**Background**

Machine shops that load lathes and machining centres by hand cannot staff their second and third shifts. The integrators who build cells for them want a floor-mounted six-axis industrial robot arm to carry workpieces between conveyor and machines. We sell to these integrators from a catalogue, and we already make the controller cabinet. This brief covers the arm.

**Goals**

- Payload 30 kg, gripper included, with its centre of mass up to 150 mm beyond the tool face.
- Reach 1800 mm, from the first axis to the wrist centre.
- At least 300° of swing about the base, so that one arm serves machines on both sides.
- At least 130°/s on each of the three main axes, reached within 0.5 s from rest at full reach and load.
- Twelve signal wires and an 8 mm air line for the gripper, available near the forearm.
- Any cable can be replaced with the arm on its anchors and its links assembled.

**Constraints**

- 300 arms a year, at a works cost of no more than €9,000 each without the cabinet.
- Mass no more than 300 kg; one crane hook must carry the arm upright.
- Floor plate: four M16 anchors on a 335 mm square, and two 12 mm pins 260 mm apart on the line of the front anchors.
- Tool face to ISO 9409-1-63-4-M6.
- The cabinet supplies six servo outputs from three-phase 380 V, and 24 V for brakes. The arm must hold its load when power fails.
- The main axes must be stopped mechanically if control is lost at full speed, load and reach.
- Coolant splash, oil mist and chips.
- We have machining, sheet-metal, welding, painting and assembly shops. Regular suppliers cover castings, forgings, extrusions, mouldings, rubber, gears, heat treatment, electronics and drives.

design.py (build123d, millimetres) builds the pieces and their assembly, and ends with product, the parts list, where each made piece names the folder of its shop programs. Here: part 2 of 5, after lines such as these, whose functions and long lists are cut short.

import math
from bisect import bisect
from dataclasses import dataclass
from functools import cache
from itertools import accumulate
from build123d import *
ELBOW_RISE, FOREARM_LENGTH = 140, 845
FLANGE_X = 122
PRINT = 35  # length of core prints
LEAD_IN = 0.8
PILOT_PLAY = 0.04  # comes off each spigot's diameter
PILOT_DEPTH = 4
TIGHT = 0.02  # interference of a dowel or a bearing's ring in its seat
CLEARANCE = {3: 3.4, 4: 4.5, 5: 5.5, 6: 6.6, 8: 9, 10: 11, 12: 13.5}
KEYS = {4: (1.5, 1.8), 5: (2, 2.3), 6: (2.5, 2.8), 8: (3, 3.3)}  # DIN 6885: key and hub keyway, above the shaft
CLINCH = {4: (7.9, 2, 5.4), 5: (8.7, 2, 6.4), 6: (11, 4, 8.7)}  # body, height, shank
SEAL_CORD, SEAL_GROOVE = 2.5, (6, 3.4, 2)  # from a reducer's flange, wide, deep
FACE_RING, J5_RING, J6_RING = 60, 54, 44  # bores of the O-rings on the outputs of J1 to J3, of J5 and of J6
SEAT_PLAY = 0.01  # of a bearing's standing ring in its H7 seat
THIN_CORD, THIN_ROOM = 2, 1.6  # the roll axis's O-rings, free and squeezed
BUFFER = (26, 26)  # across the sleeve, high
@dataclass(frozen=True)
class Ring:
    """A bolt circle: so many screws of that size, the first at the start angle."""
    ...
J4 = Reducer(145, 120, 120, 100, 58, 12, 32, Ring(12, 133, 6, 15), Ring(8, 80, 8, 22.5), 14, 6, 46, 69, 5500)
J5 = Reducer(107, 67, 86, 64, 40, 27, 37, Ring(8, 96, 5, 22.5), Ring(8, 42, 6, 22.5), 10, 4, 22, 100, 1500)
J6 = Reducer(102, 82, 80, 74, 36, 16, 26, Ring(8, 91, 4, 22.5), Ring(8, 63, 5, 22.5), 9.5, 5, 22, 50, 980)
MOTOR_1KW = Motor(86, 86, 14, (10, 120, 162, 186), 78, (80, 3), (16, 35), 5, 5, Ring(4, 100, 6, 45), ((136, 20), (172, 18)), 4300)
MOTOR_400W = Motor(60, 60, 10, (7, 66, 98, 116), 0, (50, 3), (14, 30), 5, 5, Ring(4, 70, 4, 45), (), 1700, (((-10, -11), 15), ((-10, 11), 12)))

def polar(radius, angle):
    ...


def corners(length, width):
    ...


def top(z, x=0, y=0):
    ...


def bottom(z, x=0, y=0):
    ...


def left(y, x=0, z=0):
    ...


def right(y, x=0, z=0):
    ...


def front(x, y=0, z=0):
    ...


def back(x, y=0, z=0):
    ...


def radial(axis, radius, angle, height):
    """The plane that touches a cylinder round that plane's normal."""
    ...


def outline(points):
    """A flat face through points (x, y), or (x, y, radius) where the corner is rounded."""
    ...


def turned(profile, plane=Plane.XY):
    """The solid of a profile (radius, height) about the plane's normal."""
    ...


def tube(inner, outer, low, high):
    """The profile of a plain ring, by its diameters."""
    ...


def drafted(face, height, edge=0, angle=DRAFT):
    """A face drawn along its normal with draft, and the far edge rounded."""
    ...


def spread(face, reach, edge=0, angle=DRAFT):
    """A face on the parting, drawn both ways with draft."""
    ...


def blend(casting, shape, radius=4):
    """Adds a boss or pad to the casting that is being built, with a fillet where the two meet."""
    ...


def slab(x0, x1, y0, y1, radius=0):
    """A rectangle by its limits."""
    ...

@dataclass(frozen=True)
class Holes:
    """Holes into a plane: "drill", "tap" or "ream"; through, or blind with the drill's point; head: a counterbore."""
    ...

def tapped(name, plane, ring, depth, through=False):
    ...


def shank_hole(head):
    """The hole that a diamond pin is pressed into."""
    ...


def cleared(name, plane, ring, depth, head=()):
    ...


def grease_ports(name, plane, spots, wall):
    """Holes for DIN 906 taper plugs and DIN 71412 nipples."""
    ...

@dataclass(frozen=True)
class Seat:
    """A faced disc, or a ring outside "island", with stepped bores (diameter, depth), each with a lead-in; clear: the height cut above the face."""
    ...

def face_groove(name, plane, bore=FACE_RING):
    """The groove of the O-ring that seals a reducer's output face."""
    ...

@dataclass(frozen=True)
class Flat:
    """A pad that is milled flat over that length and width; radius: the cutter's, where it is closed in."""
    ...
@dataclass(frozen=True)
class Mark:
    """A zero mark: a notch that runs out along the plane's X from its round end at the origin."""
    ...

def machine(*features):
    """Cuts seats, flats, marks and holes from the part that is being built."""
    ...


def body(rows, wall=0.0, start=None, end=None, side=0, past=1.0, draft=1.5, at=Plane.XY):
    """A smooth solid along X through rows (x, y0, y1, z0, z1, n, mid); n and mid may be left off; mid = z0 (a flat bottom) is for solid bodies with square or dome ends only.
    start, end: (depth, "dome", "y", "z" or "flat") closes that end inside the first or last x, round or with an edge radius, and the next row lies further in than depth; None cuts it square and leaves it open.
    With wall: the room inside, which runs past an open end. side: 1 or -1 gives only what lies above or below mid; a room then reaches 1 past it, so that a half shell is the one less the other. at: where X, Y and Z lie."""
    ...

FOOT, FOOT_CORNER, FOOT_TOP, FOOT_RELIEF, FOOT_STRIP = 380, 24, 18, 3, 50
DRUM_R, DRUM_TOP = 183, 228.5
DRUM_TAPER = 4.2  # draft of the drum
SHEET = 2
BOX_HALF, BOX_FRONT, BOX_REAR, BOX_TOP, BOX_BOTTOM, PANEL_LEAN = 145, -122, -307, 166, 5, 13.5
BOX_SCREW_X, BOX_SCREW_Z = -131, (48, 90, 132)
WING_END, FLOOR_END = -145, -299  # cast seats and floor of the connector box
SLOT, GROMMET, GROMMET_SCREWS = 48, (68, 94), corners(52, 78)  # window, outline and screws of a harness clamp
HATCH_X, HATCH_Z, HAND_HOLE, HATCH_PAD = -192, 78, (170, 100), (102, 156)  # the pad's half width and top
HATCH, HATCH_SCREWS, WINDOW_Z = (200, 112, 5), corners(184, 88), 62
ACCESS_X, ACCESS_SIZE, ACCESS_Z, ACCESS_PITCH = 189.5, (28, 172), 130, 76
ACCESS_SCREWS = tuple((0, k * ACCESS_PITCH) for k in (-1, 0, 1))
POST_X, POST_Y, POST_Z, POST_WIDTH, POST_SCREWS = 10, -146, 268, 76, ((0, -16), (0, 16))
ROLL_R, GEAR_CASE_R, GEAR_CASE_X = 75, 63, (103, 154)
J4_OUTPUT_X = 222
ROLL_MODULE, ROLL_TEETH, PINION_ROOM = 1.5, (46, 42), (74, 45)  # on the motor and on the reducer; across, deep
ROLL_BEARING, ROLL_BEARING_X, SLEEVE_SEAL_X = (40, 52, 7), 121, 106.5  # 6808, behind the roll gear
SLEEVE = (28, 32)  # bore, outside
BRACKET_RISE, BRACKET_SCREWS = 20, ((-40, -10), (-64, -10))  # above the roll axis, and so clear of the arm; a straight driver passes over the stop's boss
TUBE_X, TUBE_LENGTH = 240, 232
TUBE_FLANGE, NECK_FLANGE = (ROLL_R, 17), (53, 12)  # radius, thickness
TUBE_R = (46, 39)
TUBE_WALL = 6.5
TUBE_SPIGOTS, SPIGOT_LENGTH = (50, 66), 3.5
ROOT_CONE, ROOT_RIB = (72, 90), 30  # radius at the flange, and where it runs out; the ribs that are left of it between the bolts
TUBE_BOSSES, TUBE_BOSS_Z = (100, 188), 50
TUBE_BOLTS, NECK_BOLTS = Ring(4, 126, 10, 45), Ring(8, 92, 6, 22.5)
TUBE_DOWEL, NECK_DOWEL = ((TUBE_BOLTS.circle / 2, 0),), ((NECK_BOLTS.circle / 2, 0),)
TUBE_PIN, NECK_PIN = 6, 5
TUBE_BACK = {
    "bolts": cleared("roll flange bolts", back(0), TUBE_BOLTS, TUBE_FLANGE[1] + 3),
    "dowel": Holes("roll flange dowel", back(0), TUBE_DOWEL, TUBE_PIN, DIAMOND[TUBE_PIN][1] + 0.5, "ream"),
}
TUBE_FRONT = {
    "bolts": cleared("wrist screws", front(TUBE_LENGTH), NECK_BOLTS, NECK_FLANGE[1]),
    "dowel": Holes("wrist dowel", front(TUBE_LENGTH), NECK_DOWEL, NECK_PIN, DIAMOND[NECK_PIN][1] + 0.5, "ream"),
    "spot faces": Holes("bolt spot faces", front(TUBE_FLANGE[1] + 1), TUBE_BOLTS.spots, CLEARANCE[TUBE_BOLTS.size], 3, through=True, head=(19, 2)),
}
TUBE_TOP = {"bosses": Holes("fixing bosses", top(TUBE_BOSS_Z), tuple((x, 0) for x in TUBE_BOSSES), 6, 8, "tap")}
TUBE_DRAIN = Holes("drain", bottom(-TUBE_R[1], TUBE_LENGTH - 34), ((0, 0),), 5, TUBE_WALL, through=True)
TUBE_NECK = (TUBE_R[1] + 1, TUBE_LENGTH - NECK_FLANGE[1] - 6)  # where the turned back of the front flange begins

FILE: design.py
@cache
def tube_skin():
    """The forearm tube as cast, outside: drawn along Z."""
    axis, (rear_r, rear_t), (neck_r, neck_t), end = front(0), TUBE_FLANGE, NECK_FLANGE, TUBE_LENGTH + SPIGOT_LENGTH
    with BuildPart() as skin:
        add(turned([(0, 5), (TUBE_R[0] + 8, 5), (TUBE_R[0] + 8, rear_t - 3), (TUBE_R[0], rear_t + 6, 10), (TUBE_R[1], TUBE_LENGTH - 60, 200), (TUBE_R[1], TUBE_LENGTH - 5), (0, TUBE_LENGTH - 5)], axis))
        for r, x0, x1 in ((rear_r + 2, -SPIGOT_LENGTH - 3.5, rear_t + 2.5), (neck_r + 2, TUBE_LENGTH - neck_t - 3, end + 3)):
            add(turned([(0, x0 - 5), (r, x0 - 5), (r, x1 + 5), (0, x1 + 5)], axis) & spread(slab(x0, x1, -100, 100), r + 5))
        root, (foot, run_out), half = [], ROOT_CONE, ROOT_RIB / 2
        cone = turned([(0, rear_t - 4), (foot, rear_t - 4), (foot, rear_t + 4, 8), (TUBE_R[1] + 2, run_out), (0, run_out)], axis)
        for across, reach in ((rear_r + 10, half), (half + 1, rear_r)):
            root.append(cone & spread(slab(0, run_out + 10, -across, across), reach))
        add(root)
        for x in TUBE_BOSSES:
            blend(skin, turned([(0, 20), (11, 20), (9, TUBE_BOSS_Z, 1.5), (0, TUBE_BOSS_Z)], top(0, x)), 3)
    return skin.part


@cache
def tube_room():
    """The bore of the forearm tube, with a print at each end."""
    rear, neck = TUBE_SPIGOTS[0] / 2 - 7, TUBE_SPIGOTS[1] / 2 - 6
    return turned([(0, -PRINT), (rear, -PRINT), (rear, 8, 4), (TUBE_R[0] - TUBE_WALL - 1, 22, 8), (TUBE_R[1] - TUBE_WALL, TUBE_LENGTH - 60), (TUBE_R[1] - TUBE_WALL, TUBE_LENGTH - 16, 6), (neck, TUBE_LENGTH - 8, 6), (neck, TUBE_LENGTH + PRINT), (0, TUBE_LENGTH + PRINT)], front(0))


def spigot_profile(diameter, flange_r):
    """A turned end, from the axis outward: the spigot's face at 0, its lead-in, and the shoulder behind it."""
    r = (diameter - PILOT_PLAY) / 2
    return [(r - LEAD_IN, 0), (r, -LEAD_IN), (r, -SPIGOT_LENGTH), (flange_r - 1, -SPIGOT_LENGTH), (flange_r, -SPIGOT_LENGTH - 1)]


def make_forearm_tube():
    with BuildPart() as forearm:
        add(tube_skin())
        add(tube_room(), mode=Mode.SUBTRACT)
        for plane, spigot, (r, thick) in ((back(-SPIGOT_LENGTH), TUBE_SPIGOTS[0], TUBE_FLANGE), (front(TUBE_LENGTH + SPIGOT_LENGTH), TUBE_SPIGOTS[1], NECK_FLANGE)):
            add(turned([(0, 0), *spigot_profile(spigot, r), (r, -thick - 10), (r + 8, -thick - 10), (r + 8, 8), (0, 8)], plane), mode=Mode.SUBTRACT)
        add(turned([TUBE_NECK, (NECK_FLANGE[0] + 4, TUBE_NECK[1]), (NECK_FLANGE[0] + 4, TUBE_NECK[1] + 6), (TUBE_NECK[0], TUBE_NECK[1] + 6)], front(0)), mode=Mode.SUBTRACT)
        machine(*TUBE_BACK.values(), *TUBE_FRONT.values(), *TUBE_TOP.values(), TUBE_DRAIN)
    return forearm.part


# ---- Wrist body, side covers and hand: origin at the wrist centre
WRIST_BACK = TUBE_X + TUBE_LENGTH - FOREARM_LENGTH
NOSE_R, WRIST_TAPER, COVER_BACK, COVER_CORNER = 65, 1.8, -256, 22
WRIST_SIDE, FORK_GAP, FORK_BACK = 63, 52, -93
WRIST_WALL = 7
# x, half height, half width, fullness
NECK_SECTIONS = ((WRIST_BACK + 8, 48, 48, 2), (-325, 46, 47, 2), (-295, 48, 51, 2.3), (-270, 52, 57, 3), (-250, 55, 61, 4), (-225, 55, 61, 4))
BELT_PITCH, PULLEY_TEETH, BELT_LENGTHS = 5, (24, 30), (400, 535)  # 5M belts
BELT_SPANS = tuple((length - BELT_PITCH * sum(PULLEY_TEETH) / 2) / 2 - 0.05 for length in BELT_LENGTHS)
MOTOR_WINDOW = (-234, -99, 32)
MOTOR_PLATE, PLATE_SCREWS = (60, 92, 5), corners(40, 78)
FORK_BEARING = (75, 95, 10)  # 6815; its outer ring floats in a seat that is bored in line with the J5 reducer's
GLAND_BORE, GLAND_DEPTH = 60, 23  # seat of the press seal that holds the wrist's leads
COVER_DEPTH, COVER_LIP, COVER_EDGE = 35, 8, 4.5
GASKET, GASKET_SQUEEZED, COVER_RIM, COVER_TOP = 1, 0.8, 10, 4
HAND_R, HAND_HALF, HAND_NOSE_R, HAND_RIM_R = 53, 49.5, 49, 51.5
J5_OUTPUT_Y, J6_OUTPUT_X = WRIST_SIDE - J5.under, FLANGE_X - 10
CARTRIDGE_SEAT, CARTRIDGE_SPIGOT, CARTRIDGE_BOLTS = 51, 56, Ring(6, 65, 4, 30)
HAND_WALL = 8
J6_SEAT_X = J6_OUTPUT_X - J6.seat


def half_height(x):
    return (NOSE_R + x * math.sin(math.radians(WRIST_TAPER))) / math.cos(math.radians(WRIST_TAPER))


def cover_screws(*places):
    return tuple((x, way * (half_height(x) - COVER_EDGE)) for x in places for way in (1, -1))


CHEEK_SCREWS, BODY_SCREWS = ((NOSE_R - COVER_EDGE, 0), *cover_screws(0, -78)), cover_screws(-166, -232)
WRIST_SIDES = [{
    "face": Flat("cover seat", side(way * WRIST_SIDE, (NOSE_R + COVER_BACK) / 2), NOSE_R - COVER_BACK + 10, 2 * NOSE_R + 10),
    "bore": Seat(name, side(way * WRIST_SIDE), bore + 4, ((bore, WRIST_SIDE - FORK_GAP + 1),)),
    "cheek screws": Holes("cover screws", side(way * WRIST_SIDE), CHEEK_SCREWS, 4, WRIST_SIDE - FORK_GAP, "tap", True),
    "body screws": Holes("cover screws", side(way * WRIST_SIDE), BODY_SCREWS, 4, 9, "tap"),
    "plate screws": Holes("motor plate screws", side(way * WRIST_SIDE, -span), PLATE_SCREWS, 4, WRIST_SIDE - FORK_GAP, "tap", True),
} for side, way, name, bore, span in ((left, 1, "J5 reducer seat", J5.barrel, BELT_SPANS[0]), (right, -1, "bearing seat", FORK_BEARING[1] + SEAT_PLAY, BELT_SPANS[1]))]
WRIST_SIDES[0]["case bolts"] = tapped("J5 case bolts", left(WRIST_SIDE), J5.case_bolts, WRIST_SIDE - FORK_GAP, True)
WRIST_SIDES[0]["zero"] = Mark("J5 zero mark", left(WRIST_SIDE, NOSE_R + 0.5), WRIST_SIDE - FORK_GAP + 1)
WRIST_REAR = {
    "seat": Seat("tube seat", back(WRIST_BACK), 2 * NECK_FLANGE[0] + 4, ((TUBE_SPIGOTS[1], PILOT_DEPTH), (GLAND_BORE, GLAND_DEPTH))),
    "bolts": tapped("tube screws", back(WRIST_BACK), NECK_BOLTS, 15),
    "dowel": Holes("tube dowel", back(WRIST_BACK), NECK_DOWEL, shank_hole(NECK_PIN), 8, "ream"),
}
DRAIN_BOSS = (-200, -64, 15)  # its place along the wrist, its face, its radius
WRIST_DRAIN = grease_ports("drain plug", bottom(DRAIN_BOSS[1], DRAIN_BOSS[0]), ((0, 0),), 15)
COLLAR_FLATS, COLLAR_RECESS = 50.5, (8, 18, 3)  # on the neck's collar: four flats, so far from the axis, and a recess on the left


@cache
def wrist_outline(inset=0):
    """The wrist seen from the side, at the covers' seats."""
    with BuildSketch() as sketch:
        with BuildLine():
            nose = CenterArc((0, 0), NOSE_R - inset, -90 - WRIST_TAPER, 180 + 2 * WRIST_TAPER)
            x = COVER_BACK + inset
            Polyline(nose @ 1, (x, half_height(x) - inset), (x, inset - half_height(x)), nose @ 0)
        make_face()
        fillet(sketch.vertices().group_by(Axis.X)[0], COVER_CORNER - inset)
    return sketch.face() if sketch.face().normal_at().Z > 0 else -sketch.face()


@cache
def wrist_skin():
    """The wrist body as cast, outside and with its fork still shut: drawn along Y."""
    rows = [(x, -high, high, -wide, wide, n, 0) for x, high, wide, n in NECK_SECTIONS]
    r = NECK_FLANGE[0]
    with BuildPart() as skin:
        add(spread(right(0) * wrist_outline(-1.4), WRIST_SIDE + 2.5))
        blend(skin, body(rows, at=right(0)))
        blend(skin, turned([(0, WRIST_BACK - 8), (r, WRIST_BACK - 8), (r, WRIST_BACK + 22, 6), (r - 12, WRIST_BACK + 38), (0, WRIST_BACK + 38)], front(0)) & spread(right(0) * slab(WRIST_BACK - 3.2, WRIST_BACK + 50, -80, 80), r + 5))
        for angle in range(45, 360, 90):
            extrude(radial(front(0), COLLAR_FLATS, angle, WRIST_BACK) * slab(-10, 34, -20, 20), 5, mode=Mode.SUBTRACT)
        long, wide, deep = COLLAR_RECESS
        add(drafted(right(r + 1, WRIST_BACK + 14) * slab(-long / 2, long / 2, -wide / 2, wide / 2, 3), deep + 1, angle=8), mode=Mode.SUBTRACT)
        x, z, boss = DRAIN_BOSS
        add(turned([(0, -10), (boss + 2, -10), (boss, 2), (0, 2)], bottom(z, x)) & spread(right(0) * slab(x - 30, x + 30, z, 0), 30))
    return skin.part


@cache
def wrist_rooms():
    """The motor room with the neck's bore and both windows, and the gap of the fork; both with their prints."""
    x0, x1, half = MOTOR_WINDOW
    high = half_height(x0) - WRIST_WALL
    rows = [(x, -h, h, -w, w, n, 0) for x, h, w, n in ((WRIST_BACK + 22, 27, 27, 2), (WRIST_BACK + 48, 39, 40, 2), (-295, 41, 44, 2.3), (-270, 45, 49, 3), (-250, 48, 50.5, 4), (-225, 48, 50.5, 4))]
    with BuildSketch() as window:
        add(slab(x0, x1, -half, half, 4))
        for span in BELT_SPANS:
            add(slab(-span - 12, -span + 12, 0, half + 11, 4))
    with BuildPart() as motors:
        extrude(right(FORK_GAP) * outline([(x0 - 8, -high, 8), (x1, -half_height(x1) + WRIST_WALL + 8, 14), (x1, half_height(x1) - WRIST_WALL - 8, 14), (x0 - 8, high, 8)]), 2 * FORK_GAP)
        add(body(rows, at=right(0), draft=0))
        add(turned(tube(0, TUBE_SPIGOTS[1] - 10, WRIST_BACK - PRINT, WRIST_BACK + 40), front(0)))
        extrude(right(WRIST_SIDE + PRINT) * window.face(), 2 * (WRIST_SIDE + PRINT))
    with BuildPart() as fork:
        reach = NOSE_R + PRINT / 2
        extrude(right(FORK_GAP) * outline([(reach, -reach), (reach, reach), (FORK_BACK - 24, reach), (FORK_BACK - 24, 66), (FORK_BACK, 46, 14), (FORK_BACK, -46, 14), (FORK_BACK - 24, -66), (FORK_BACK - 24, -reach)]), 2 * FORK_GAP)
        for side, bore in ((left, J5.barrel), (right, FORK_BEARING[1])):
            add(turned([(0, 0), (bore / 2 - 1.5, 0), (bore / 2 - 4, WRIST_SIDE + PRINT), (0, WRIST_SIDE + PRINT)], side(0)))
    return motors.part, fork.part


def make_wrist_body():
    with BuildPart() as wrist:
        add(wrist_skin())
        add(wrist_rooms(), mode=Mode.SUBTRACT)
        for setting in (*WRIST_SIDES, WRIST_REAR):
            machine(*setting.values())
        machine(WRIST_DRAIN)
    return wrist.part


COVER_HOLES = Holes("screw holes", top(COVER_LIP), CHEEK_SCREWS + BODY_SCREWS, CLEARANCE[4], COVER_LIP, through=True)
COVER_FACE = Flat("joint face", bottom(0, (NOSE_R + COVER_BACK) / 2), NOSE_R - COVER_BACK + 10, 2 * NOSE_R + 10)
NOTCH, COVER_STOCK = 8, 2
NOTCH_WAYS = [90 * (y > 0) - 90 * (y < 0) for _, y in COVER_HOLES.spots]


def dish(inset, high, edge):
    """A side cover's outside or inside, its joint face down; the rear end slopes away toward the neck."""
    foot = COVER_BACK + inset * 0.75
    with BuildPart() as part:
        add(drafted(top(-COVER_STOCK) * wrist_outline(inset), high + COVER_STOCK, edge, 2.5))
        extrude(right(100) * outline([(foot - 10, COVER_LIP - 10), (foot + high - COVER_LIP + 10, high + 10), (foot - 10, high + 10)]), 200, mode=Mode.SUBTRACT)
    return part.part


def cover_skin():
    return dish(0, COVER_DEPTH, 11)


def cover_room():
    return dish(COVER_RIM, COVER_DEPTH - COVER_TOP, 4)


def make_side_cover():
    with BuildPart() as cover:
        add(cover_skin())
        add(cover_room(), mode=Mode.SUBTRACT)
        with BuildSketch(top(COVER_LIP)):
            for spot, way in zip(COVER_HOLES.spots, NOTCH_WAYS):
                with Locations(Pos(*spot) * Rot(0, 0, way) * Pos(NOTCH, 0)):
                    SlotCenterToCenter(2 * NOTCH, NOTCH)
        extrude(amount=COVER_DEPTH, mode=Mode.SUBTRACT)
        machine(COVER_FACE, COVER_HOLES)
    return cover.part


HAND_LEFT = {
    "seat": Seat("J5 output seat", left(HAND_HALF), 2 * HAND_R + 8, ((J5.barrel + 2, HAND_HALF - J5_OUTPUT_Y - PILOT_DEPTH), (J5.output, HAND_HALF - J5_OUTPUT_Y))),
    "bolts": cleared("J5 output screws", left(J5_OUTPUT_Y), J5.output_bolts, HAND_WALL),
    "dowel": Holes("J5 dowel", left(J5_OUTPUT_Y), J5.dowel_spots, shank_hole(J5.dowel), HAND_WALL, "ream", True),
    "way": Holes("grease way to J5", left(J5_OUTPUT_Y), ((0, 0),), 12, HAND_WALL + 2, through=True),
    "groove": face_groove("J5 O-ring groove", left(J5_OUTPUT_Y), J5_RING),
    "rim": Flat("rim, clear of the fork", left(HAND_HALF, J6_SEAT_X - 11), 30, 40),
    "zero": Mark("J5 and J6 zero mark", left(HAND_HALF, NOSE_R + 2), 1.2, J6_SEAT_X - NOSE_R + 4),
}
HAND_RIGHT = {
    "face": Seat("side face", right(-HAND_HALF), 2 * HAND_R + 8, island=FORK_BEARING[0] + 6),
    "seat": Seat("cartridge seat", right(-CARTRIDGE_SEAT), FORK_BEARING[0] + 10, ((CARTRIDGE_SPIGOT, CARTRIDGE_SEAT + J5_OUTPUT_Y - HAND_WALL),)),
    "bolts": tapped("cartridge screws", right(-CARTRIDGE_SEAT), CARTRIDGE_BOLTS, 11),
    "rim": Flat("rim, clear of the fork", right(-HAND_HALF, J6_SEAT_X - 11), 30, 40),
}
HAND_FRONT = {
    "seat": Seat("J6 case seat", front(J6_SEAT_X), 2 * HAND_RIM_R + 4, ((J6.pilot, J6_SEAT_X - CARTRIDGE_SEAT), (CARTRIDGE_SPIGOT, J6_SEAT_X - 33))),
    "bolts": tapped("J6 case screws", front(J6_SEAT_X), J6.case_bolts, 12),
    "cartridge bolts": tapped("cartridge screws", front(CARTRIDGE_SEAT), CARTRIDGE_BOLTS, 11),
}
# An inlet and an outlet for the room of the mitre gears and J5, and for that of J6
HAND_PORTS = [grease_ports("grease port", side(way * r, x), ((0, 0),), r - bore / 2 + 1) for x, r, bore in ((-4, HAND_R, CARTRIDGE_SPIGOT), (60, HAND_NOSE_R, J6.pilot)) for side, way in ((top, 1), (bottom, -1))]


@cache
def hand_skin():
    """The hand as cast, outside: a barrel on the bend axis and a nose on the flange axis, drawn along Y."""
    half = CARTRIDGE_SEAT + 2
    with BuildPart() as skin:
        add(turned([(0, -half), (HAND_R - 0.6, -half), (HAND_R + 0.6, 0), (HAND_R - 0.6, half), (0, half)], right(0)))
        nose = [(0, 0), (HAND_NOSE_R, 0), (HAND_NOSE_R, NOSE_R + 1, 6), (HAND_RIM_R, NOSE_R + 7, 6), (HAND_RIM_R, J6_SEAT_X + 10), (0, J6_SEAT_X + 10)]
        blend(skin, turned(nose, front(0)) & spread(right(0) * slab(10, J6_SEAT_X + 3, -80, 80), half), 3)
    return skin.part


@cache
def hand_room():
    """The crossing bores of the hand as cored, with their prints."""
    r, wall = CARTRIDGE_SPIGOT / 2 - 2.5, J5_OUTPUT_Y - HAND_WALL - 2
    with BuildPart() as room:
        add(turned([(0, -wall), (r, -wall, 3), (r, CARTRIDGE_SEAT), (r - 1, CARTRIDGE_SEAT + PRINT), (0, CARTRIDGE_SEAT + PRINT)], right(0)))
        add(turned([(0, 0), (r - 3, 0), (r - 3, CARTRIDGE_SEAT + 2), (J6.pilot / 2 - 2.5, CARTRIDGE_SEAT + 2, 3), (J6.pilot / 2 - 2.5, J6_SEAT_X + PRINT), (0, J6_SEAT_X + PRINT)], front(0)))
    return room.part


def make_hand():
    with BuildPart() as hand:
        add(hand_skin())
        add(hand_room(), mode=Mode.SUBTRACT)
        for setting in (HAND_LEFT, HAND_RIGHT, HAND_FRONT):
            machine(*setting.values())
        machine(*HAND_PORTS)
    return hand.part


# ---- Roll drive: gears, cable sleeve, flange and index
GEAR_BACKLASH = 0.1
ROLL_INPUT = (56, 72, 42, 3)  # hub of the J4 reducer's input: across, from the output face, pilot, its depth
ROLL_BORE, ROLL_BOLTS = 36, Ring(6, 48, 3)
GEAR_TEETH_Z = (11, 24)
PINION_HUB, PINION_FACE, PINION_LENGTH = 28, 15, 33
SLEEVE_COLLAR, SLEEVE_LENGTH = (50, 4), 126
SLEEVE_RING, SLEEVE_FLOAT = 44, 0.1  # the O-ring that presses the collar into the flange; the gap that it closes
FLANGE_THICK = TUBE_X - J4_OUTPUT_X
INDEX_FLAT, INDEX_Z, INDEX_SCREWS, INDEX_THICK = 73, 8, ((0, -10), (0, 10)), 5

SLEEVE_BUSH = (24, 2, 8)  # keeps the leads off the sleeve's edge: bore, collar, neck
GEAR_JOURNAL, GEAR_SHOULDER_Z = ROLL_BEARING[0] + TIGHT / 2, J4_OUTPUT_X - ROLL_INPUT[1] - ROLL_BEARING_X

GEAR_HOLES = cleared("input screws", top(GEAR_TEETH_Z[1]), ROLL_BOLTS, GEAR_TEETH_Z[1])
INDEX_FACE = Plane((INDEX_FLAT, 0, INDEX_Z), (0, 0, 1), (1, 0, 0))
FLANGE_FRONT = {
    "bolts": cleared("J4 output screws", top(FLANGE_THICK), J4.output_bolts, FLANGE_THICK, (14, 9)),
    "threads": tapped("tube bolts", top(FLANGE_THICK), TUBE_BOLTS, FLANGE_THICK + PILOT_DEPTH, True),
    "tube dowel": Holes("tube dowel", top(FLANGE_THICK), TUBE_DOWEL, shank_hole(TUBE_PIN), 9, "ream"),
    "dowel": Holes("J4 dowel", top(FLANGE_THICK), J4.dowel_spots, shank_hole(J4.dowel), FLANGE_THICK, "ream", True),
}
FLANGE_SIDE = {"flat": Flat("index seat", INDEX_FACE, 28, 40), "screws": Holes("index screws", INDEX_FACE, INDEX_SCREWS, 4, 9, "tap")}


def eased(points, size=LEAD_IN):
    """A profile in which each corner marked with a third value is chamfered."""
    out = []
    for before, point, after in zip(points[-1:] + points, points, points[1:] + points[:1]):
        here = Vector(point[:2])
        out += [tuple(here + (Vector(p[:2]) - here).normalized() * size)[:2] for p in (before, after)] if len(point) > 2 else [point]
    return out


EASE = "chamfer"


def spur_teeth(teeth):
    """The outline of an involute wheel of 20 degrees, with a tooth on X."""
    pitch, pressure = ROLL_MODULE * teeth / 2, math.radians(20)
    base, root, tip = pitch * math.cos(pressure), pitch - 1.25 * ROLL_MODULE, pitch + ROLL_MODULE
    involute = lambda r: math.tan(a := math.acos(min(base / r, 1))) - a
    half = lambda r: math.degrees((math.pi * ROLL_MODULE / 2 - GEAR_BACKLASH) / (2 * pitch) + involute(pitch) - involute(r))
    radii, step = [root + (tip + 0.2 - root) * k / 5 for k in range(6)], 360 / teeth
    with BuildLine() as tooth:
        rising, falling = (Spline(*[polar(r, way * half(r)) for r in radii]) for way in (-1, 1))
        Line(rising @ 1, falling @ 1)
        RadiusArc(falling @ 0, polar(root, step - half(root)), -root)
    return Face(Wire([Rot(0, 0, k * step) * edge for k in range(teeth) for edge in tooth.edges()]))


def keyway(bore, key, low, high):
    """The keyway of a hub, on X."""
    return Solid.make_box(bore / 2 + KEYS[key][1], key, high - low, Plane((0, -key / 2, low)))


def roll_gear_profile():
    hub, _, pilot, depth = ROLL_INPUT
    tip, spigot, (low, high) = ROLL_MODULE * (ROLL_TEETH[1] + 2) / 2, (pilot - PILOT_PLAY) / 2, GEAR_TEETH_Z
    seat, end = GEAR_JOURNAL / 2, GEAR_SHOULDER_Z + ROLL_BEARING[2]
    return eased([(ROLL_BORE / 2, 0.5 - depth, EASE), (spigot, 0.5 - depth, EASE), (spigot, 0), (hub / 2, 0, EASE), (hub / 2, low, EASE), (tip, low, EASE), (tip, high, EASE),
                  (seat + 1, high), (seat + 1, GEAR_SHOULDER_Z), (seat, GEAR_SHOULDER_Z), (seat, end, EASE), (ROLL_BORE / 2, end, EASE)], 0.5)


def make_roll_gear():
    with BuildPart() as gear:
        add(turned(roll_gear_profile()))
        extrude(top(-10) * spur_teeth(ROLL_TEETH[1]), 60, dir=(0, 0, 1), mode=Mode.INTERSECT)
        machine(GEAR_HOLES)
    return gear.part


def roll_pinion_profile():
    bore, tip = MOTOR_1KW.shaft[0] / 2, ROLL_MODULE * (ROLL_TEETH[0] + 2) / 2
    return eased([(bore, 0, EASE), (tip, 0, EASE), (tip, PINION_FACE, EASE), (PINION_HUB / 2, PINION_FACE, EASE), (PINION_HUB / 2, PINION_LENGTH, EASE), (bore, PINION_LENGTH, EASE)], 0.5)


def make_roll_pinion():
    with BuildPart() as pinion:
        add(turned(roll_pinion_profile()))
        extrude(top(-1) * spur_teeth(ROLL_TEETH[0]), PINION_LENGTH + 2, dir=(0, 0, 1), mode=Mode.INTERSECT)
        add(keyway(MOTOR_1KW.shaft[0], MOTOR_1KW.key, 0, PINION_LENGTH), mode=Mode.SUBTRACT)
    return pinion.part


def cable_sleeve_profile():
    (bore, outside), (collar, thick) = SLEEVE, SLEEVE_COLLAR
    r, step = (collar - PILOT_PLAY) / 2, thick + SLEEVE_FLOAT - THIN_ROOM
    return eased([(bore / 2, 0, EASE), (r, 0, EASE), (r, step), (SLEEVE_RING / 2, step), (SLEEVE_RING / 2, thick), (outside / 2, thick), (outside / 2, SLEEVE_LENGTH, EASE), (bore / 2, SLEEVE_LENGTH, EASE)], 0.6)


def make_cable_sleeve():
    with BuildPart() as sleeve:
        add(turned(cable_sleeve_profile()))
    return sleeve.part


def make_sleeve_bush():
    (bore, collar, neck), (seat, outside) = SLEEVE_BUSH, SLEEVE
    with BuildPart() as bush:
        add(turned([(bore / 2, -neck), (seat / 2 - 0.5, -neck), (seat / 2 + TIGHT, 1 - neck), (seat / 2 + TIGHT, 0), (outside / 2, 0), (outside / 2, collar), (bore / 2, collar, 3)]))
    return bush.part


def roll_flange_profile():
    collar, deep, recess = SLEEVE_COLLAR[0], SLEEVE_COLLAR[1] + SLEEVE_FLOAT, TUBE_SPIGOTS[0] / 2
    return eased([(SLEEVE[0] / 2, deep), (collar / 2, deep), (collar / 2, 0, EASE), (J4.output / 2, 0), (J4.output / 2, -PILOT_DEPTH, EASE), (ROLL_R, -PILOT_DEPTH, EASE),
                  (ROLL_R, FLANGE_THICK, EASE), (recess, FLANGE_THICK, EASE), (recess, FLANGE_THICK - PILOT_DEPTH), (SLEEVE[0] / 2, FLANGE_THICK - PILOT_DEPTH, EASE)])


def make_roll_flange():
    with BuildPart() as flange:
        add(turned(roll_flange_profile()))
        machine(*FLANGE_FRONT.values(), *FLANGE_SIDE.values())
    return flange.part


def make_roll_index():
    """A pointer that is read against the zero mark of the elbow housing, which a line carries on over the J4 reducer."""
    with BuildPart() as index:
        with BuildSketch():
            add(outline([(8, -17, 2), (8, 17, 2), (-8, 17, 2), (-8, 6, 3), (-31, 4.5, 3), (-31, -4.5, 3), (-8, -6, 3), (-8, -17, 2)]))
            with Locations(*INDEX_SCREWS):
                Circle(CLEARANCE[4] / 2, mode=Mode.SUBTRACT)
        extrude(amount=INDEX_THICK)
    return index.part


# ---- Wrist drives; bevel pieces are measured along their axis from the wrist centre
BELT_Y, BELT_THICK, PITCH_LINE = (81, 90), 1.7, 0.57
GROOVE_DEPTH, GROOVE_ROOT, GROOVE_FLANK, GROOVE_TIP = 2.2, 1.6, 6, 0.5  # HTD 5M, ISO 13050: radii at root and tip, and the flanks' angle
PULLEY_R = tuple(BELT_PITCH * teeth / (2 * math.pi) - PITCH_LINE for teeth in PULLEY_TEETH)
MOTOR_PULLEY_Y, MOTOR_PULLEY_Z, MOTOR_PULLEY_HUB = 69.5, (8.5, 10.5, 22.5), 30  # hub, flange, teeth
DRIVEN_PULLEY_Z, DRIVEN_PULLEY_HUB = (3, 14, 16), 24  # hub, teeth, flange
PLATE_TRAVEL = 3  # tensions the belt
# Each bevel shaft is held both ways by two angular-contact bearings, back to back on the housing's shoulder. The spacer is ground to that shoulder's width,
# so the end screw closes the pair's own preload of 100 N; it lifts at 280 N, and wave generator and mitre gear together push with 150 N at most.
BEVEL_BEARING = (15, 32, 9)  # 7002 AC-2RS
BEARING_Z, SPACER_LENGTH, COLLAR_D = 37, 11, 20
CARTRIDGE_RING_Z, J6_GROOVE = 44, 3  # where the O-ring grooves begin: on a cartridge's spigot, and from the J6 reducer's flange
CARTRIDGE_END = BEARING_Z + 2 * BEVEL_BEARING[2] + SPACER_LENGTH
HUB_Z, HUB_BORE, HUB_LENGTH, HUB_KEY = CARTRIDGE_END + SPACER_LENGTH, 12, 9.5, (4, 8)
MITRE_MODULE, MITRE_TEETH, MITRE_FACE, MITRE_Z = 1.5, 24, 8, (14, 30)
SHAFT_Z = (MITRE_Z[0] + 1, HUB_Z + HUB_LENGTH - 0.5)
KEY_Z, END_WASHER = (22, HUB_Z + 4), (5.3, 20, 1.5)

SET_SCREW_HOLE = Holes("set screw", Plane((MOTOR_PULLEY_HUB / 2, 0, 4.25), (0, 0, 1), (1, 0, 0)), ((0, 0),), 4, 7, "tap", True)
PLATE_SEAT = Seat("motor pilot", bottom(0), MOTOR_400W.pilot[0] + 2, ((MOTOR_400W.pilot[0], MOTOR_PLATE[2] + 1),))
PLATE_HOLES = tapped("motor screws", bottom(0), MOTOR_400W.bolts, MOTOR_PLATE[2], True)
CARTRIDGE_HOLES = cleared("cartridge screws", top(CARTRIDGE_END), CARTRIDGE_BOLTS, CARTRIDGE_END - CARTRIDGE_SEAT, (8, 4.2))

JACKING_HOLES = tapped("jacking screws", top(CARTRIDGE_END), Ring(2, CARTRIDGE_BOLTS.circle, 5), CARTRIDGE_END - CARTRIDGE_SEAT, True)
SHAFT_HOLES = [Holes("end screw", plane, ((0, 0),), 5, 12, "tap") for plane in (bottom(SHAFT_Z[0]), top(SHAFT_Z[1]))]
KEY_FLOOR = HUB_BORE / 2 + KEYS[HUB_KEY[0]][0] - HUB_KEY[0]
KEY_SEATS = [Plane((KEY_FLOOR, 0, z), (0, 0, 1), (1, 0, 0)) for z in KEY_Z]


def groove_flank(radius, off=0):
    """One side of a 5M groove on X, or a path so far off it: the centres of root and tip, and the ends of the root's arc, the flank and the tip's arc."""
    along, across = Vector(polar(1, GROOVE_FLANK)), Vector(polar(1, 90 + GROOVE_FLANK))
    root = Vector(radius - GROOVE_DEPTH + GROOVE_ROOT, 0)
    beside = root + across * (GROOVE_ROOT + GROOVE_TIP)
    flank = math.sqrt((radius - GROOVE_TIP) ** 2 - beside.dot(across) ** 2) - beside.dot(along)
    tip, start = beside + along * flank, root + across * (GROOVE_ROOT - off)
    return root, tip, start, start + along * flank, tip.normalized() * (radius + off)


def belt_grooves(teeth, radius, low, high):
    """The grooves of a 5M pulley: round at the root, with flared flanks and rounded tips."""
    _, _, start, end, rim = groove_flank(radius)
    with BuildPart() as grooves:
        with BuildSketch(top(low)):
            with BuildLine():
                RadiusArc((radius - GROOVE_DEPTH, 0), start, GROOVE_ROOT)
                Line(start, end)
                RadiusArc(end, rim, -GROOVE_TIP)
                Polyline(rim, rim * 1.05, (1.05 * radius, 0))
                mirror(about=Plane.XZ)
            make_face()
        extrude(amount=high - low)
    return [Rot(0, 0, 360 * k / teeth) * grooves.solid() for k in range(teeth)]


def motor_pulley_profile():
    bore, r, (hub, flange, end) = MOTOR_400W.shaft[0] / 2, PULLEY_R[0], MOTOR_PULLEY_Z
    return eased([(bore, 0, EASE), (MOTOR_PULLEY_HUB / 2, 0, EASE), (MOTOR_PULLEY_HUB / 2, hub), (r + 3, hub, EASE), (r + 3, flange, EASE), (r, flange), (r, end, EASE), (bore, end, EASE)], 0.4)


def make_motor_pulley():
    with BuildPart() as pulley:
        add(turned(motor_pulley_profile()))
        add(belt_grooves(PULLEY_TEETH[0], PULLEY_R[0], *MOTOR_PULLEY_Z[1:]), mode=Mode.SUBTRACT)
        add(keyway(MOTOR_400W.shaft[0], MOTOR_400W.key, 0, MOTOR_PULLEY_Z[2]), mode=Mode.SUBTRACT)
        machine(SET_SCREW_HOLE)
    return pulley.part


def driven_pulley_profile():
    bore, r, well, (hub, flange, end) = HUB_BORE / 2, PULLEY_R[1], END_WASHER[1] / 2 + 0.5, DRIVEN_PULLEY_Z
    return eased([(bore, 0, EASE), (DRIVEN_PULLEY_HUB / 2, 0, EASE), (DRIVEN_PULLEY_HUB / 2, hub), (r, hub, EASE), (r, flange), (r + 3, flange, EASE), (r + 3, end, EASE), (well, end, EASE), (well, HUB_LENGTH), (bore, HUB_LENGTH, EASE)], 0.4)


def make_driven_pulley():
    with BuildPart() as pulley:
        add(turned(driven_pulley_profile()))
        add(belt_grooves(PULLEY_TEETH[1], PULLEY_R[1], *DRIVEN_PULLEY_Z[:2]), mode=Mode.SUBTRACT)
        add(keyway(HUB_BORE, HUB_KEY[0], 0, HUB_LENGTH), mode=Mode.SUBTRACT)
    return pulley.part


def make_belt(span):
    """A toothed belt with the driven pulley at the origin; only its back is drawn."""
    slant = math.degrees(math.asin((PULLEY_R[1] - PULLEY_R[0]) / span))

    def loop(over):
        with BuildSketch() as sketch:
            with BuildLine():
                large = CenterArc((0, 0), PULLEY_R[1] + over, -90 - slant, 180 + 2 * slant)
                small = CenterArc((-span, 0), PULLEY_R[0] + over, 90 + slant, 180 - 2 * slant)
                Line(large @ 1, small @ 0)
                Line(small @ 1, large @ 0)
            make_face()
        return sketch.face()

    with BuildPart() as belt:
        extrude(loop(BELT_THICK), BELT_Y[1] - BELT_Y[0], dir=(0, 0, 1))
        extrude(loop(0), BELT_Y[1] - BELT_Y[0], dir=(0, 0, 1), mode=Mode.SUBTRACT)
    return belt.part


def motor_plate_blank():
    """The plate as it is cut from sheet, with stock in the pilot."""
    with BuildPart() as plate:
        with BuildSketch():
            RectangleRounded(*MOTOR_PLATE[:2], 3)
            Circle(MOTOR_400W.pilot[0] / 2 - 0.4, mode=Mode.SUBTRACT)
            with Locations(*PLATE_SCREWS):
                SlotCenterToCenter(PLATE_TRAVEL, CLEARANCE[4], mode=Mode.SUBTRACT)
        extrude(amount=MOTOR_PLATE[2])
    return plate.part


def make_motor_plate():
    with BuildPart() as plate:
        add(motor_plate_blank())
        machine(PLATE_SEAT, PLATE_HOLES)
    return plate.part


def bevel_housing_profile():
    seat, spigot, journal, width = (BEVEL_BEARING[1] + SEAT_PLAY) / 2, (CARTRIDGE_SPIGOT - PILOT_PLAY) / 2, (FORK_BEARING[0] + TIGHT) / 2, BEVEL_BEARING[2]
    collar, shoulder = CARTRIDGE_SEAT + FORK_BEARING[2], CARTRIDGE_END - width
    return eased([(seat, BEARING_Z, EASE), (spigot, BEARING_Z, EASE), (spigot, CARTRIDGE_SEAT), (journal, CARTRIDGE_SEAT, EASE), (journal, collar), (journal + 2.5, collar), (journal + 2.5, CARTRIDGE_END, EASE),
                  (seat, CARTRIDGE_END, EASE), (seat, shoulder), (seat - 2, shoulder), (seat - 2, BEARING_Z + width), (seat, BEARING_Z + width)], 0.5)


def make_bevel_housing():
    with BuildPart() as housing:
        add(turned(bevel_housing_profile()))
        add(turned(tube(CARTRIDGE_SPIGOT - 2 * SEAL_GROOVE[2], CARTRIDGE_SPIGOT + 2, CARTRIDGE_RING_Z, CARTRIDGE_RING_Z + SEAL_GROOVE[1])), mode=Mode.SUBTRACT)
        machine(CARTRIDGE_HOLES, JACKING_HOLES)
    return housing.part


def bevel_shaft_profile():
    end, journal, (low, high) = (HUB_BORE - 0.02) / 2, (BEVEL_BEARING[0] + TIGHT / 2) / 2, SHAFT_Z
    return eased([(0, low), (end, low, EASE), (end, MITRE_Z[1]), (COLLAR_D / 2, MITRE_Z[1], EASE), (COLLAR_D / 2, BEARING_Z, EASE), (journal, BEARING_Z), (journal, HUB_Z - 0.5, EASE), (end, HUB_Z - 0.5), (end, high, EASE), (0, high)], 0.4)


@cache
def make_key():
    with BuildPart() as key:
        with BuildSketch():
            SlotOverall(HUB_KEY[1], HUB_KEY[0])
        extrude(amount=HUB_KEY[0])
    return key.part


def make_bevel_shaft():
    with BuildPart() as shaft:
        add(turned(bevel_shaft_profile()))
        add([seat * make_key() for seat in KEY_SEATS], mode=Mode.SUBTRACT)
        machine(*SHAFT_HOLES)
    return shaft.part


def spacer_profile():
    bore = (BEVEL_BEARING[0] + 0.1) / 2
    return eased([(bore, 0, EASE), (COLLAR_D / 2, 0, EASE), (COLLAR_D / 2, SPACER_LENGTH, EASE), (bore, SPACER_LENGTH, EASE)], 0.3)


def make_spacer():
    with BuildPart() as spacer:
        add(turned(spacer_profile()))
    return spacer.part


def make_mitre_gear():
    """A straight bevel wheel whose cones meet at the origin, with a tooth space on X."""
    m, cone = MITRE_MODULE, MITRE_MODULE * MITRE_TEETH / math.sqrt(2)
    small = 1 - MITRE_FACE / cone
    on_back = lambda height, f=1: (f * (cone + height) / math.sqrt(2), f * (cone - height) / math.sqrt(2))
    heel, toe = on_back(-1.6 * m), on_back(-1.6 * m, small)
    space = lambda height: math.pi * m / 4 + 0.1 + height * math.tan(math.radians(20)) + 0.085 * height ** 2
    heights = (-1.2 * m, 0, 0.6 * m, 1.3 * m)

    def gap(f):
        points = [(on_back(h, f)[0], way * f * space(h), on_back(h, f)[1]) for way in (1, -1) for h in heights[::way]]
        return Wire.make_polygon(points)

    with BuildPart() as gear:
        add(turned([(HUB_BORE / 2, MITRE_Z[0]), (toe[0] + toe[1] - MITRE_Z[0], MITRE_Z[0]), on_back(m, small), on_back(m), heel, (14, heel[1] + 1), (14, MITRE_Z[1]), (HUB_BORE / 2, MITRE_Z[1])]))
        cutter = Solid.make_loft([gap(small - 0.05), gap(1.08)], ruled=True)
        add([Rot(0, 0, 360 * k / MITRE_TEETH) * cutter for k in range(MITRE_TEETH)], mode=Mode.SUBTRACT)
        add(keyway(HUB_BORE, HUB_KEY[0], MITRE_Z[0] - 1, MITRE_Z[1]), mode=Mode.SUBTRACT)
    return gear.part


def make_cover_gasket():
    with BuildPart() as gasket:
        with BuildSketch():
            add(wrist_outline(0.3))
            add(wrist_outline(COVER_RIM), mode=Mode.SUBTRACT)
            with Locations(*COVER_HOLES.spots):
                Circle(CLEARANCE[4] / 2, mode=Mode.SUBTRACT)
        extrude(amount=GASKET)
    return gasket.part


# ---- Tool flange: ISO 9409-1-63-4-M6; origin on the output face of the J6 reducer
TOOL_THICK, TOOL_D, TOOL_STEP, TOOL_RECESS = FLANGE_X - J6_OUTPUT_X, (86, 80), 4, (40, 6)
TOOL_BOLTS = Ring(4, 63, 6, 45)
TOOL_HOLES = {
    "bolts": cleared("J6 output screws", top(TOOL_THICK), J6.output_bolts, TOOL_THICK, (9.5, 5.5)),
    "threads": tapped("tool screws", top(TOOL_THICK), TOOL_BOLTS, TOOL_THICK, True),
    "pin": Holes("tool pin", top(TOOL_THICK), ((-TOOL_BOLTS.circle / 2, 0),), 6, TOOL_THICK, "ream", True),
    "dowel": Holes("J6 dowel", top(TOOL_THICK), J6.dowel_spots, shank_hole(J6.dowel), TOOL_THICK, "ream", True),
}
TOOL_BACK = {
    "groove": face_groove("J6 O-ring groove", bottom(0), J6_RING),
    "zero": Mark("J6 zero mark", bottom(-PILOT_DEPTH, TOOL_D[0] / 2 + 0.5), PILOT_DEPTH + TOOL_STEP + 0.5),
}


def tool_flange_profile():
    (rear, face), (recess, deep) = TOOL_D, TOOL_RECESS
    return eased([(0, 0), (J6.output / 2, 0), (J6.output / 2, -PILOT_DEPTH, EASE), (rear / 2, -PILOT_DEPTH, EASE), (rear / 2, TOOL_STEP, EASE), (face / 2, TOOL_STEP), (face / 2, TOOL_THICK, EASE),
                  (recess / 2, TOOL_THICK, EASE), (recess / 2, TOOL_THICK - deep), (0, TOOL_THICK - deep)])


def make_tool_flange():
    with BuildPart() as flange:
        add(turned(tool_flange_profile()))
        machine(*TOOL_HOLES.values(), *TOOL_BACK.values())
    return flange.part


# ---- Connector box, panel and battery; the panel's X runs across it, Y up its slope and Z outward
PANEL_SCREWS, EARTH_SCREW = ((-254, 143), (-254, 92)), (-230, 51)
PANEL_STUD, STUD_HOLE = (72, 30), 5  # earth studs; the box has its own opposite the earth bolt
PANEL = Plane((BOX_REAR, 0, BOX_BOTTOM), (0, -1, 0), (-math.cos(math.radians(PANEL_LEAN)), 0, math.sin(math.radians(PANEL_LEAN))))
PANEL_HEIGHT, PANEL_FLANGE = 161, 44
MAIN_SOCKETS, MAIN_CUTOUT, MAIN_SCREWS = ((-34, 88), (34, 88)), (35, 82), corners(32, 103)  # Han 16B
USER_SOCKET, AIR_PORT, USER_HOLE, AIR_HOLE = (95, 118), (95, 68), 16, 14
LID_SPOT, LID, LID_WINDOW, LID_SCREWS = (-96, 88), (64, 108), (50, 80), ((0, -47), (0, 47))
BOARD, BOARD_SCREWS, STANDOFF = (44, 76, 1.6), corners(36, 68), (4.2, 8)
BOX_SEAL, SEAL_BAND = 4, 12  # sponge rubber over the panel and round the box's floor: thick, wide
ROOF_SEAL, ROOF_SEAL_Z = 6, BOX_TOP - 6  # sponge rubber round the drum, which the box's roof presses down by a third
BATTERY_HEADER, CELL_X, CELL_Y = (0, 33), 9, 26  # two AA holders
HOLDER_PEGS = tuple((x + way * 6, way * (CELL_Y - 2.75)) for x in (-CELL_X, CELL_X) for way in (-1, 1))
PANEL_NUTS = tuple((u + i, v + j) for (u, v), screws in ((MAIN_SOCKETS[0], MAIN_SCREWS), (MAIN_SOCKETS[1], MAIN_SCREWS), (LID_SPOT, LID_SCREWS)) for i, j in screws)


def folded(outer, inner, thick):
    """The section of a bent sheet from the corners of its outside and its inside; inside radii are one thickness."""
    rounded_corners = lambda points, radius: [points[0], *[(*p, radius) for p in points[1:-1]], points[-1]]
    return outline(rounded_corners(outer, 2 * thick) + rounded_corners(inner, thick)[::-1])


def pierce(plane, spots, d, depth):
    """Round holes through the sheet that is being built."""
    add([Solid.make_cylinder(d / 2, depth, Plane(plane.location * Pos(x, y, -depth))) for x, y in spots], mode=Mode.SUBTRACT)


def make_connector_box():
    inner, under = BOX_HALF - SHEET, BOX_TOP - SHEET
    shoulder = BOX_TOP - 2 * SHEET
    rear_top = BOX_REAR + (shoulder - BOX_BOTTOM) * math.tan(math.radians(PANEL_LEAN))
    foot = (-FOOT / 2 - 2, FOOT_TOP + 1)
    with BuildPart() as box:
        extrude(front(BOX_REAR) * folded([(-BOX_HALF, 0), (-BOX_HALF, BOX_TOP), (BOX_HALF, BOX_TOP), (BOX_HALF, 0)], [(-inner, 0), (-inner, under), (inner, under), (inner, 0)], SHEET), BOX_FRONT - BOX_REAR)
        side = [(BOX_REAR, BOX_BOTTOM, 2), (foot[0], BOX_BOTTOM, 2), (*foot, 2), (BOX_FRONT, foot[1], 8), (BOX_FRONT, BOX_TOP + 1), (rear_top, BOX_TOP + 1), (rear_top, shoulder)]
        extrude(right(BOX_HALF + 1) * outline(side), 2 * BOX_HALF + 2, mode=Mode.INTERSECT)
        pierce(top(BOX_TOP), [(0, 0)], 2 * DRUM_R + 6, SHEET)
        pierce(right(-BOX_HALF), [*((BOX_SCREW_X, z) for z in BOX_SCREW_Z), *PANEL_SCREWS], CLEARANCE[5] + 0.5, 2 * BOX_HALF)
        pierce(right(BOX_HALF - SHEET), [EARTH_SCREW], CLINCH[6][2], SHEET)
        pierce(right(-BOX_HALF), [EARTH_SCREW], STUD_HOLE, SHEET)
    return box.part


def make_connector_panel():
    outer, inner = BOX_HALF - SHEET, BOX_HALF - 2 * SHEET
    rise = PANEL_FLANGE * math.tan(math.radians(PANEL_LEAN))
    nuts = [PANEL.to_local_coords(Vector(x, 0, z)) for x, z in PANEL_SCREWS]
    with BuildPart() as panel:
        section = folded([(-outer, -PANEL_FLANGE), (-outer, 0), (outer, 0), (outer, -PANEL_FLANGE)], [(-inner, -PANEL_FLANGE), (-inner, -SHEET), (inner, -SHEET), (inner, -PANEL_FLANGE)], SHEET)
        extrude(right(PANEL_HEIGHT) * section, PANEL_HEIGHT - 1)
        extrude(front(-BOX_HALF) * outline([(1, -2 * SHEET), (1, -PANEL_FLANGE), (1 + rise, -PANEL_FLANGE)]), 2 * BOX_HALF, mode=Mode.SUBTRACT)
        with BuildSketch():
            with Locations(*MAIN_SOCKETS):
                RectangleRounded(*MAIN_CUTOUT, 2)
            with Locations(LID_SPOT):
                RectangleRounded(*LID_WINDOW, 3)
        extrude(amount=-SHEET, mode=Mode.SUBTRACT)
        pierce(Plane.XY, PANEL_NUTS, CLINCH[4][2], SHEET)
        pierce(Plane.XY, [PANEL_STUD], STUD_HOLE, SHEET)
        pierce(Plane.XY, [USER_SOCKET], USER_HOLE + 0.3, SHEET)
        pierce(Plane.XY, [AIR_PORT], AIR_HOLE + 0.3, SHEET)
        pierce(front(BOX_HALF), [(p.Y, p.Z) for p in nuts], CLINCH[5][2], 2 * BOX_HALF)
    return panel.part


def flat_plate(size, radius, thick, *holes):
    """A rounded rectangle with groups of holes, each (diameter, spots)."""
    with BuildPart() as plate:
        with BuildSketch():
            RectangleRounded(*size, radius)
            for d, spots in holes:
                with Locations(*spots):
                    Circle(d / 2, mode=Mode.SUBTRACT)
        extrude(amount=thick)
    return plate.part


def make_battery_lid():
    return flat_plate(LID, 5, SHEET, (CLEARANCE[4], LID_SCREWS), (STANDOFF[0], BOARD_SCREWS))


def make_lid_gasket():
    with BuildPart() as gasket:
        add(flat_plate(LID, 5, GASKET, (CLEARANCE[4], LID_SCREWS)))
        extrude(slab(-LID_WINDOW[0] / 2, LID_WINDOW[0] / 2, -LID_WINDOW[1] / 2, LID_WINDOW[1] / 2, 3), GASKET, mode=Mode.SUBTRACT)
    return gasket.part


def make_roof_seal():
    drum, half = DRUM_R + DRUM_TAPER * (DRUM_TOP - ROOF_SEAL_Z) / (DRUM_TOP - FOOT_TOP), BOX_HALF - 2 * SHEET
    with BuildPart() as seal:
        with BuildSketch():
            Circle(drum + SEAL_BAND)
            Circle(drum, mode=Mode.SUBTRACT)
            add(slab(BOX_REAR, BOX_FRONT - 2, -half, half), mode=Mode.INTERSECT)
        extrude(amount=ROOF_SEAL)
    return seal.part


def make_panel_seal():
    """Lies under the box's roof, on the top edge of the panel."""
    with BuildPart() as seal:
        Box(SEAL_BAND / 2, 2 * (BOX_HALF - 2 * SHEET), BOX_SEAL, align=(Align.MIN, Align.CENTER, Align.MAX))
    return seal.part


def make_floor_seal():
    """Closes the gap between the cast floor and the box's sides and panel."""
    rear, half = FLOOR_END - 4, BOX_HALF - SHEET + 0.5
    with BuildPart() as seal:
        with BuildSketch():
            add(slab(rear, WING_END - 5, -half, half, 2))
            add(slab(rear + SEAL_BAND + 4, 0, SEAL_BAND + 4 - half, half - SEAL_BAND - 4, 5), mode=Mode.SUBTRACT)
        extrude(amount=BOX_SEAL)
    return seal.part


def make_battery_board():
    return flat_plate(BOARD[:2], 2, BOARD[2], (3.2, BOARD_SCREWS), (2.64, HOLDER_PEGS))


def make_access_cover():
    return flat_plate(ACCESS_SIZE, 4, SHEET, (CLEARANCE[5], ACCESS_SCREWS))


def make_access_gasket():
    """Twice as thick as the other gaskets, for the drum's face stays as cast; it also covers the two holes."""
    return flat_plate(ACCESS_SIZE, 4, 2 * GASKET, (CLEARANCE[5], ACCESS_SCREWS))


# ---- Harness clamps and holders
# A clamp is a slit rubber block, shut in between its seat, a frame and a plate; two set screws drive a bar against it, and it closes on each cable
BRACKET_THICK, GROMMET_THICK, GROMMET_PITCH = 5, 10, 11
BLOCK, BLOCK_SQUEEZED, CLAMP_BAR, CLAMP_PLAY = 54, 52, 5, 0.4
CLAMP_THREADS = Holes("set screws", left(GROMMET[1] / 2, 0, GROMMET_THICK / 2), ((-12, 0), (12, 0)), 5, (GROMMET[1] - BLOCK_SQUEEZED) / 2 - CLAMP_BAR, "tap", True)
CLAMP_HOLES = Holes("screw holes", top(GROMMET_THICK), GROMMET_SCREWS, CLEARANCE[5], GROMMET_THICK, through=True)
GROMMET_SLIT, GROMMET_GRIP = 0.5, 0.3  # cables are laid in from the side; their holes are so much under size
GLAND_CABLE_R, GLAND_SQUEEZED = 15, 9  # the wrist's press seal: rubber between two discs, drawn together by one screw
# Each cable's diameter, and its column and row in the grommets; the last row lies outermost in the J1 loop
HARNESS = {
    "J1 power": (10, 3, 3), "J1 encoder": (6, 2, 3), "J2 power": (10, 0, 3), "J2 encoder": (6, 1, 3),
    "J3 power": (8, 1, 2), "J3 encoder": (6, 0, 2), "J4 power": (8, 1, 1), "J4 encoder": (6, 0, 1),
    "J5 power": (7, 2, 2), "J5 encoder": (6, 3, 2), "J6 power": (7, 2, 1), "J6 encoder": (6, 3, 1),
    "user": (8, 2, 0), "air": (8, 0, 0), "earth": (4, 1, 0),
}
ARM_HARNESS = [name for name in HARNESS if name[:2] not in ("J1", "J2")]
WRIST_HARNESS = [name for name in HARNESS if name[:2] in ("J5", "J6")]
POST_FOOT, POST_EYE_Z = (-26, 14), 68
BRACKET_Y, BRACKET_EYE_X, BRACKET_PORTS = (-30, -155), 49, ((-124, -32), (-92, -34))
# The wrist has a loom of its own, which is plugged in at the elbow; its straight plugs pass the sleeve's bush one by one, beside the other three leads
LOOM_Y, LOOM_DROP, LOOM_PITCH, LOOM_MIDDLE = (-34, -104), 4, 26, 34  # the plate's toe and heel; its middle below the bracket's; the sockets' pitch, and their middle above the foot
LOOM_THREADS, LOOM_SOCKET, LOOM_PLUG = (16, 12), (-14, 2, 9), (16, 47)  # in the plate and for the plug; the socket's tail, floor and mouth; the plug across, and its tail


def grommet_spot(name, pitch=GROMMET_PITCH):
    _, column, row = HARNESS[name]
    return (column - 1.5) * pitch, (row - 1.5) * pitch


def wrist_spot(name, radius):
    """Where a wrist lead lies, across the forearm."""
    _, column, row = HARNESS[name]
    return (5 - 2 * column) * radius / math.sqrt(2), (3 - 2 * row) * radius / math.sqrt(2)


def make_grommet(names):
    holes = [(HARNESS[name][0] - GROMMET_GRIP, [grommet_spot(name)]) for name in names]
    with BuildPart() as grommet:
        add(flat_plate((BLOCK, BLOCK), 2, GROMMET_THICK, *holes))
        with BuildSketch():
            for x, y in map(grommet_spot, names):
                add(slab(-BLOCK, x, y - GROMMET_SLIT / 2, y + GROMMET_SLIT / 2))
        extrude(amount=GROMMET_THICK, mode=Mode.SUBTRACT)
    return grommet.part


def make_turret_grommet():
    return make_grommet(HARNESS)


def make_arm_grommet():
    return make_grommet(ARM_HARNESS)


def clamp_frame_blank():
    half = BLOCK_SQUEEZED / 2
    with BuildPart() as frame:
        add(flat_plate(GROMMET, 6, GROMMET_THICK))
        extrude(slab(-half, half, -half, half + CLAMP_BAR, 0.5), GROMMET_THICK, mode=Mode.SUBTRACT)
    return frame.part


def make_clamp_frame():
    with BuildPart() as frame:
        add(clamp_frame_blank())
        machine(CLAMP_HOLES, CLAMP_THREADS)
    return frame.part


def make_clamp_bar():
    return flat_plate((BLOCK_SQUEEZED - 3 * CLAMP_PLAY, GROMMET_THICK - CLAMP_PLAY), 1, CLAMP_BAR)


def gland_layer(across, thick, centre, over, slit):
    """A disc of the wrist's press seal, with a hole for each lead and a slit to lay it in; over: the holes' size above the leads'."""
    with BuildPart() as layer:
        with BuildSketch():
            Circle(across / 2)
            Circle(centre / 2, mode=Mode.SUBTRACT)
            for name in WRIST_HARNESS:
                x, y = wrist_spot(name, GLAND_CABLE_R)
                with Locations(Pos(x, y) * Rot(0, 0, math.degrees(math.atan2(y, x)))):
                    Circle((HARNESS[name][0] + over) / 2, mode=Mode.SUBTRACT)
                    Rectangle(across, slit or HARNESS[name][0] + over, align=(Align.MIN, Align.CENTER), mode=Mode.SUBTRACT)
        extrude(amount=thick)
    return layer.part


def make_gland_disc():
    return gland_layer(GLAND_BORE - 0.6, BRACKET_THICK, CLINCH[5][2], 2, 0)


def make_gland_rubber():
    return gland_layer(GLAND_BORE + 0.4, GROMMET_THICK, 5, -GROMMET_GRIP, GROMMET_SLIT)


def harness_window(plane, thick):
    """Cuts the window that a grommet covers."""
    extrude(plane * slab(-SLOT / 2, SLOT / 2, -SLOT / 2, SLOT / 2, 6), -thick, mode=Mode.SUBTRACT)


def make_harness_plate():
    with BuildPart() as plate:
        add(flat_plate(GROMMET, 6, SHEET, (CLEARANCE[5], GROMMET_SCREWS)))
        harness_window(top(SHEET), SHEET)
    return plate.part


HATCH_THREADS = Holes("clamp screws", top(HATCH[2], 0, HATCH_Z - WINDOW_Z), tuple((y, x) for x, y in GROMMET_SCREWS), 5, HATCH[2], "tap", True)


def hatch_blank():
    """Its window is open to the lower edge, so that it lifts off the harness."""
    with BuildPart() as hatch:
        add(flat_plate(HATCH[:2], 6, HATCH[2], (CLEARANCE[5] + 0.5, HATCH_SCREWS)))
        extrude(slab(-SLOT / 2, SLOT / 2, HATCH_Z - WINDOW_Z - SLOT / 2, HATCH[1], 6), HATCH[2], mode=Mode.SUBTRACT)
    return hatch.part


def make_hatch():
    with BuildPart() as hatch:
        add(hatch_blank())
        machine(HATCH_THREADS)
    return hatch.part


POST_EYE = back(POST_FOOT[0], 0, POST_EYE_Z)
BRACKET_EYE = Plane((BRACKET_Y[1], 0, BRACKET_EYE_X), (0, 0, 1), (-1, 0, 0))
POST_THREADS, BRACKET_THREADS = (Holes("grommet screws", eye, GROMMET_SCREWS, 5, BRACKET_THICK, "tap", True) for eye in (POST_EYE, BRACKET_EYE))


def sheet_angle(toe, heel, high, width, t, *holes):
    """An angle as it comes from the brake, with groups of holes (diameter, spots) in its foot."""
    with BuildPart() as angle:
        extrude(right(width / 2) * folded([(toe, 0), (heel, 0), (heel, high)], [(toe, t), (heel + t, t), (heel + t, high)], t), width)
        fillet(angle.edges().group_by(Axis.Z)[-1].filter_by(Axis.X) + angle.edges().group_by(Axis.X)[-1].filter_by(Axis.Z), 6)
        for d, spots in holes:
            pierce(top(t), spots, d, t)
    return angle.part


def harness_angle(toe, heel, high, width, eye, *holes):
    """An angle with a clamp's window in its upright."""
    with BuildPart() as angle:
        add(sheet_angle(toe, heel, high, width, BRACKET_THICK, *holes))
        harness_window(eye, BRACKET_THICK)
    return angle.part


def harness_post_blank():
    return harness_angle(POST_FOOT[1], POST_FOOT[0], POST_EYE_Z + GROMMET[1] / 2, POST_WIDTH, POST_EYE, (CLEARANCE[6], POST_SCREWS))


def make_harness_post():
    with BuildPart() as post:
        add(harness_post_blank())
        machine(POST_THREADS)
    return post.part


def service_bracket_blank():
    ports = [(hole + 0.3, [spot]) for hole, spot in zip((USER_HOLE, AIR_HOLE), BRACKET_PORTS)]
    return harness_angle(*BRACKET_Y, BRACKET_EYE_X + GROMMET[0] / 2, GROMMET[1], BRACKET_EYE, (CLEARANCE[5], BRACKET_SCREWS), *ports)


def make_service_bracket():
    """Holds the harness at the elbow, with the user's socket and air port; its origin is above the roll axis."""
    with BuildPart() as bracket:
        add(service_bracket_blank())
        machine(BRACKET_THREADS)
    return bracket.part


LOOM_FACE = front(LOOM_Y[1] + SHEET, 0, LOOM_MIDDLE)


def loom_spot(name):
    """The sockets stand as their cables lie in the bracket's clamp."""
    _, column, row = HARNESS[name]
    return (row - 1.5) * LOOM_PITCH, (2.5 - column) * LOOM_PITCH


def make_loom_plate():
    """Lies on the service bracket, under the same two screws."""
    width = 2 * LOOM_PITCH + 4
    with BuildPart() as plate:
        add(sheet_angle(*LOOM_Y, LOOM_MIDDLE + LOOM_PITCH, width, SHEET, (CLEARANCE[5], [(x, y - LOOM_DROP) for x, y in BRACKET_SCREWS])))
        pierce(LOOM_FACE, map(loom_spot, WRIST_HARNESS), LOOM_THREADS[0] + 0.3, SHEET)
    return plate.part


# ---- End stops; the origin is on the casting's face
PULLER_HOLE = Holes("puller", top(BUFFER[1]), ((0, 0),), 6, 9, "tap")
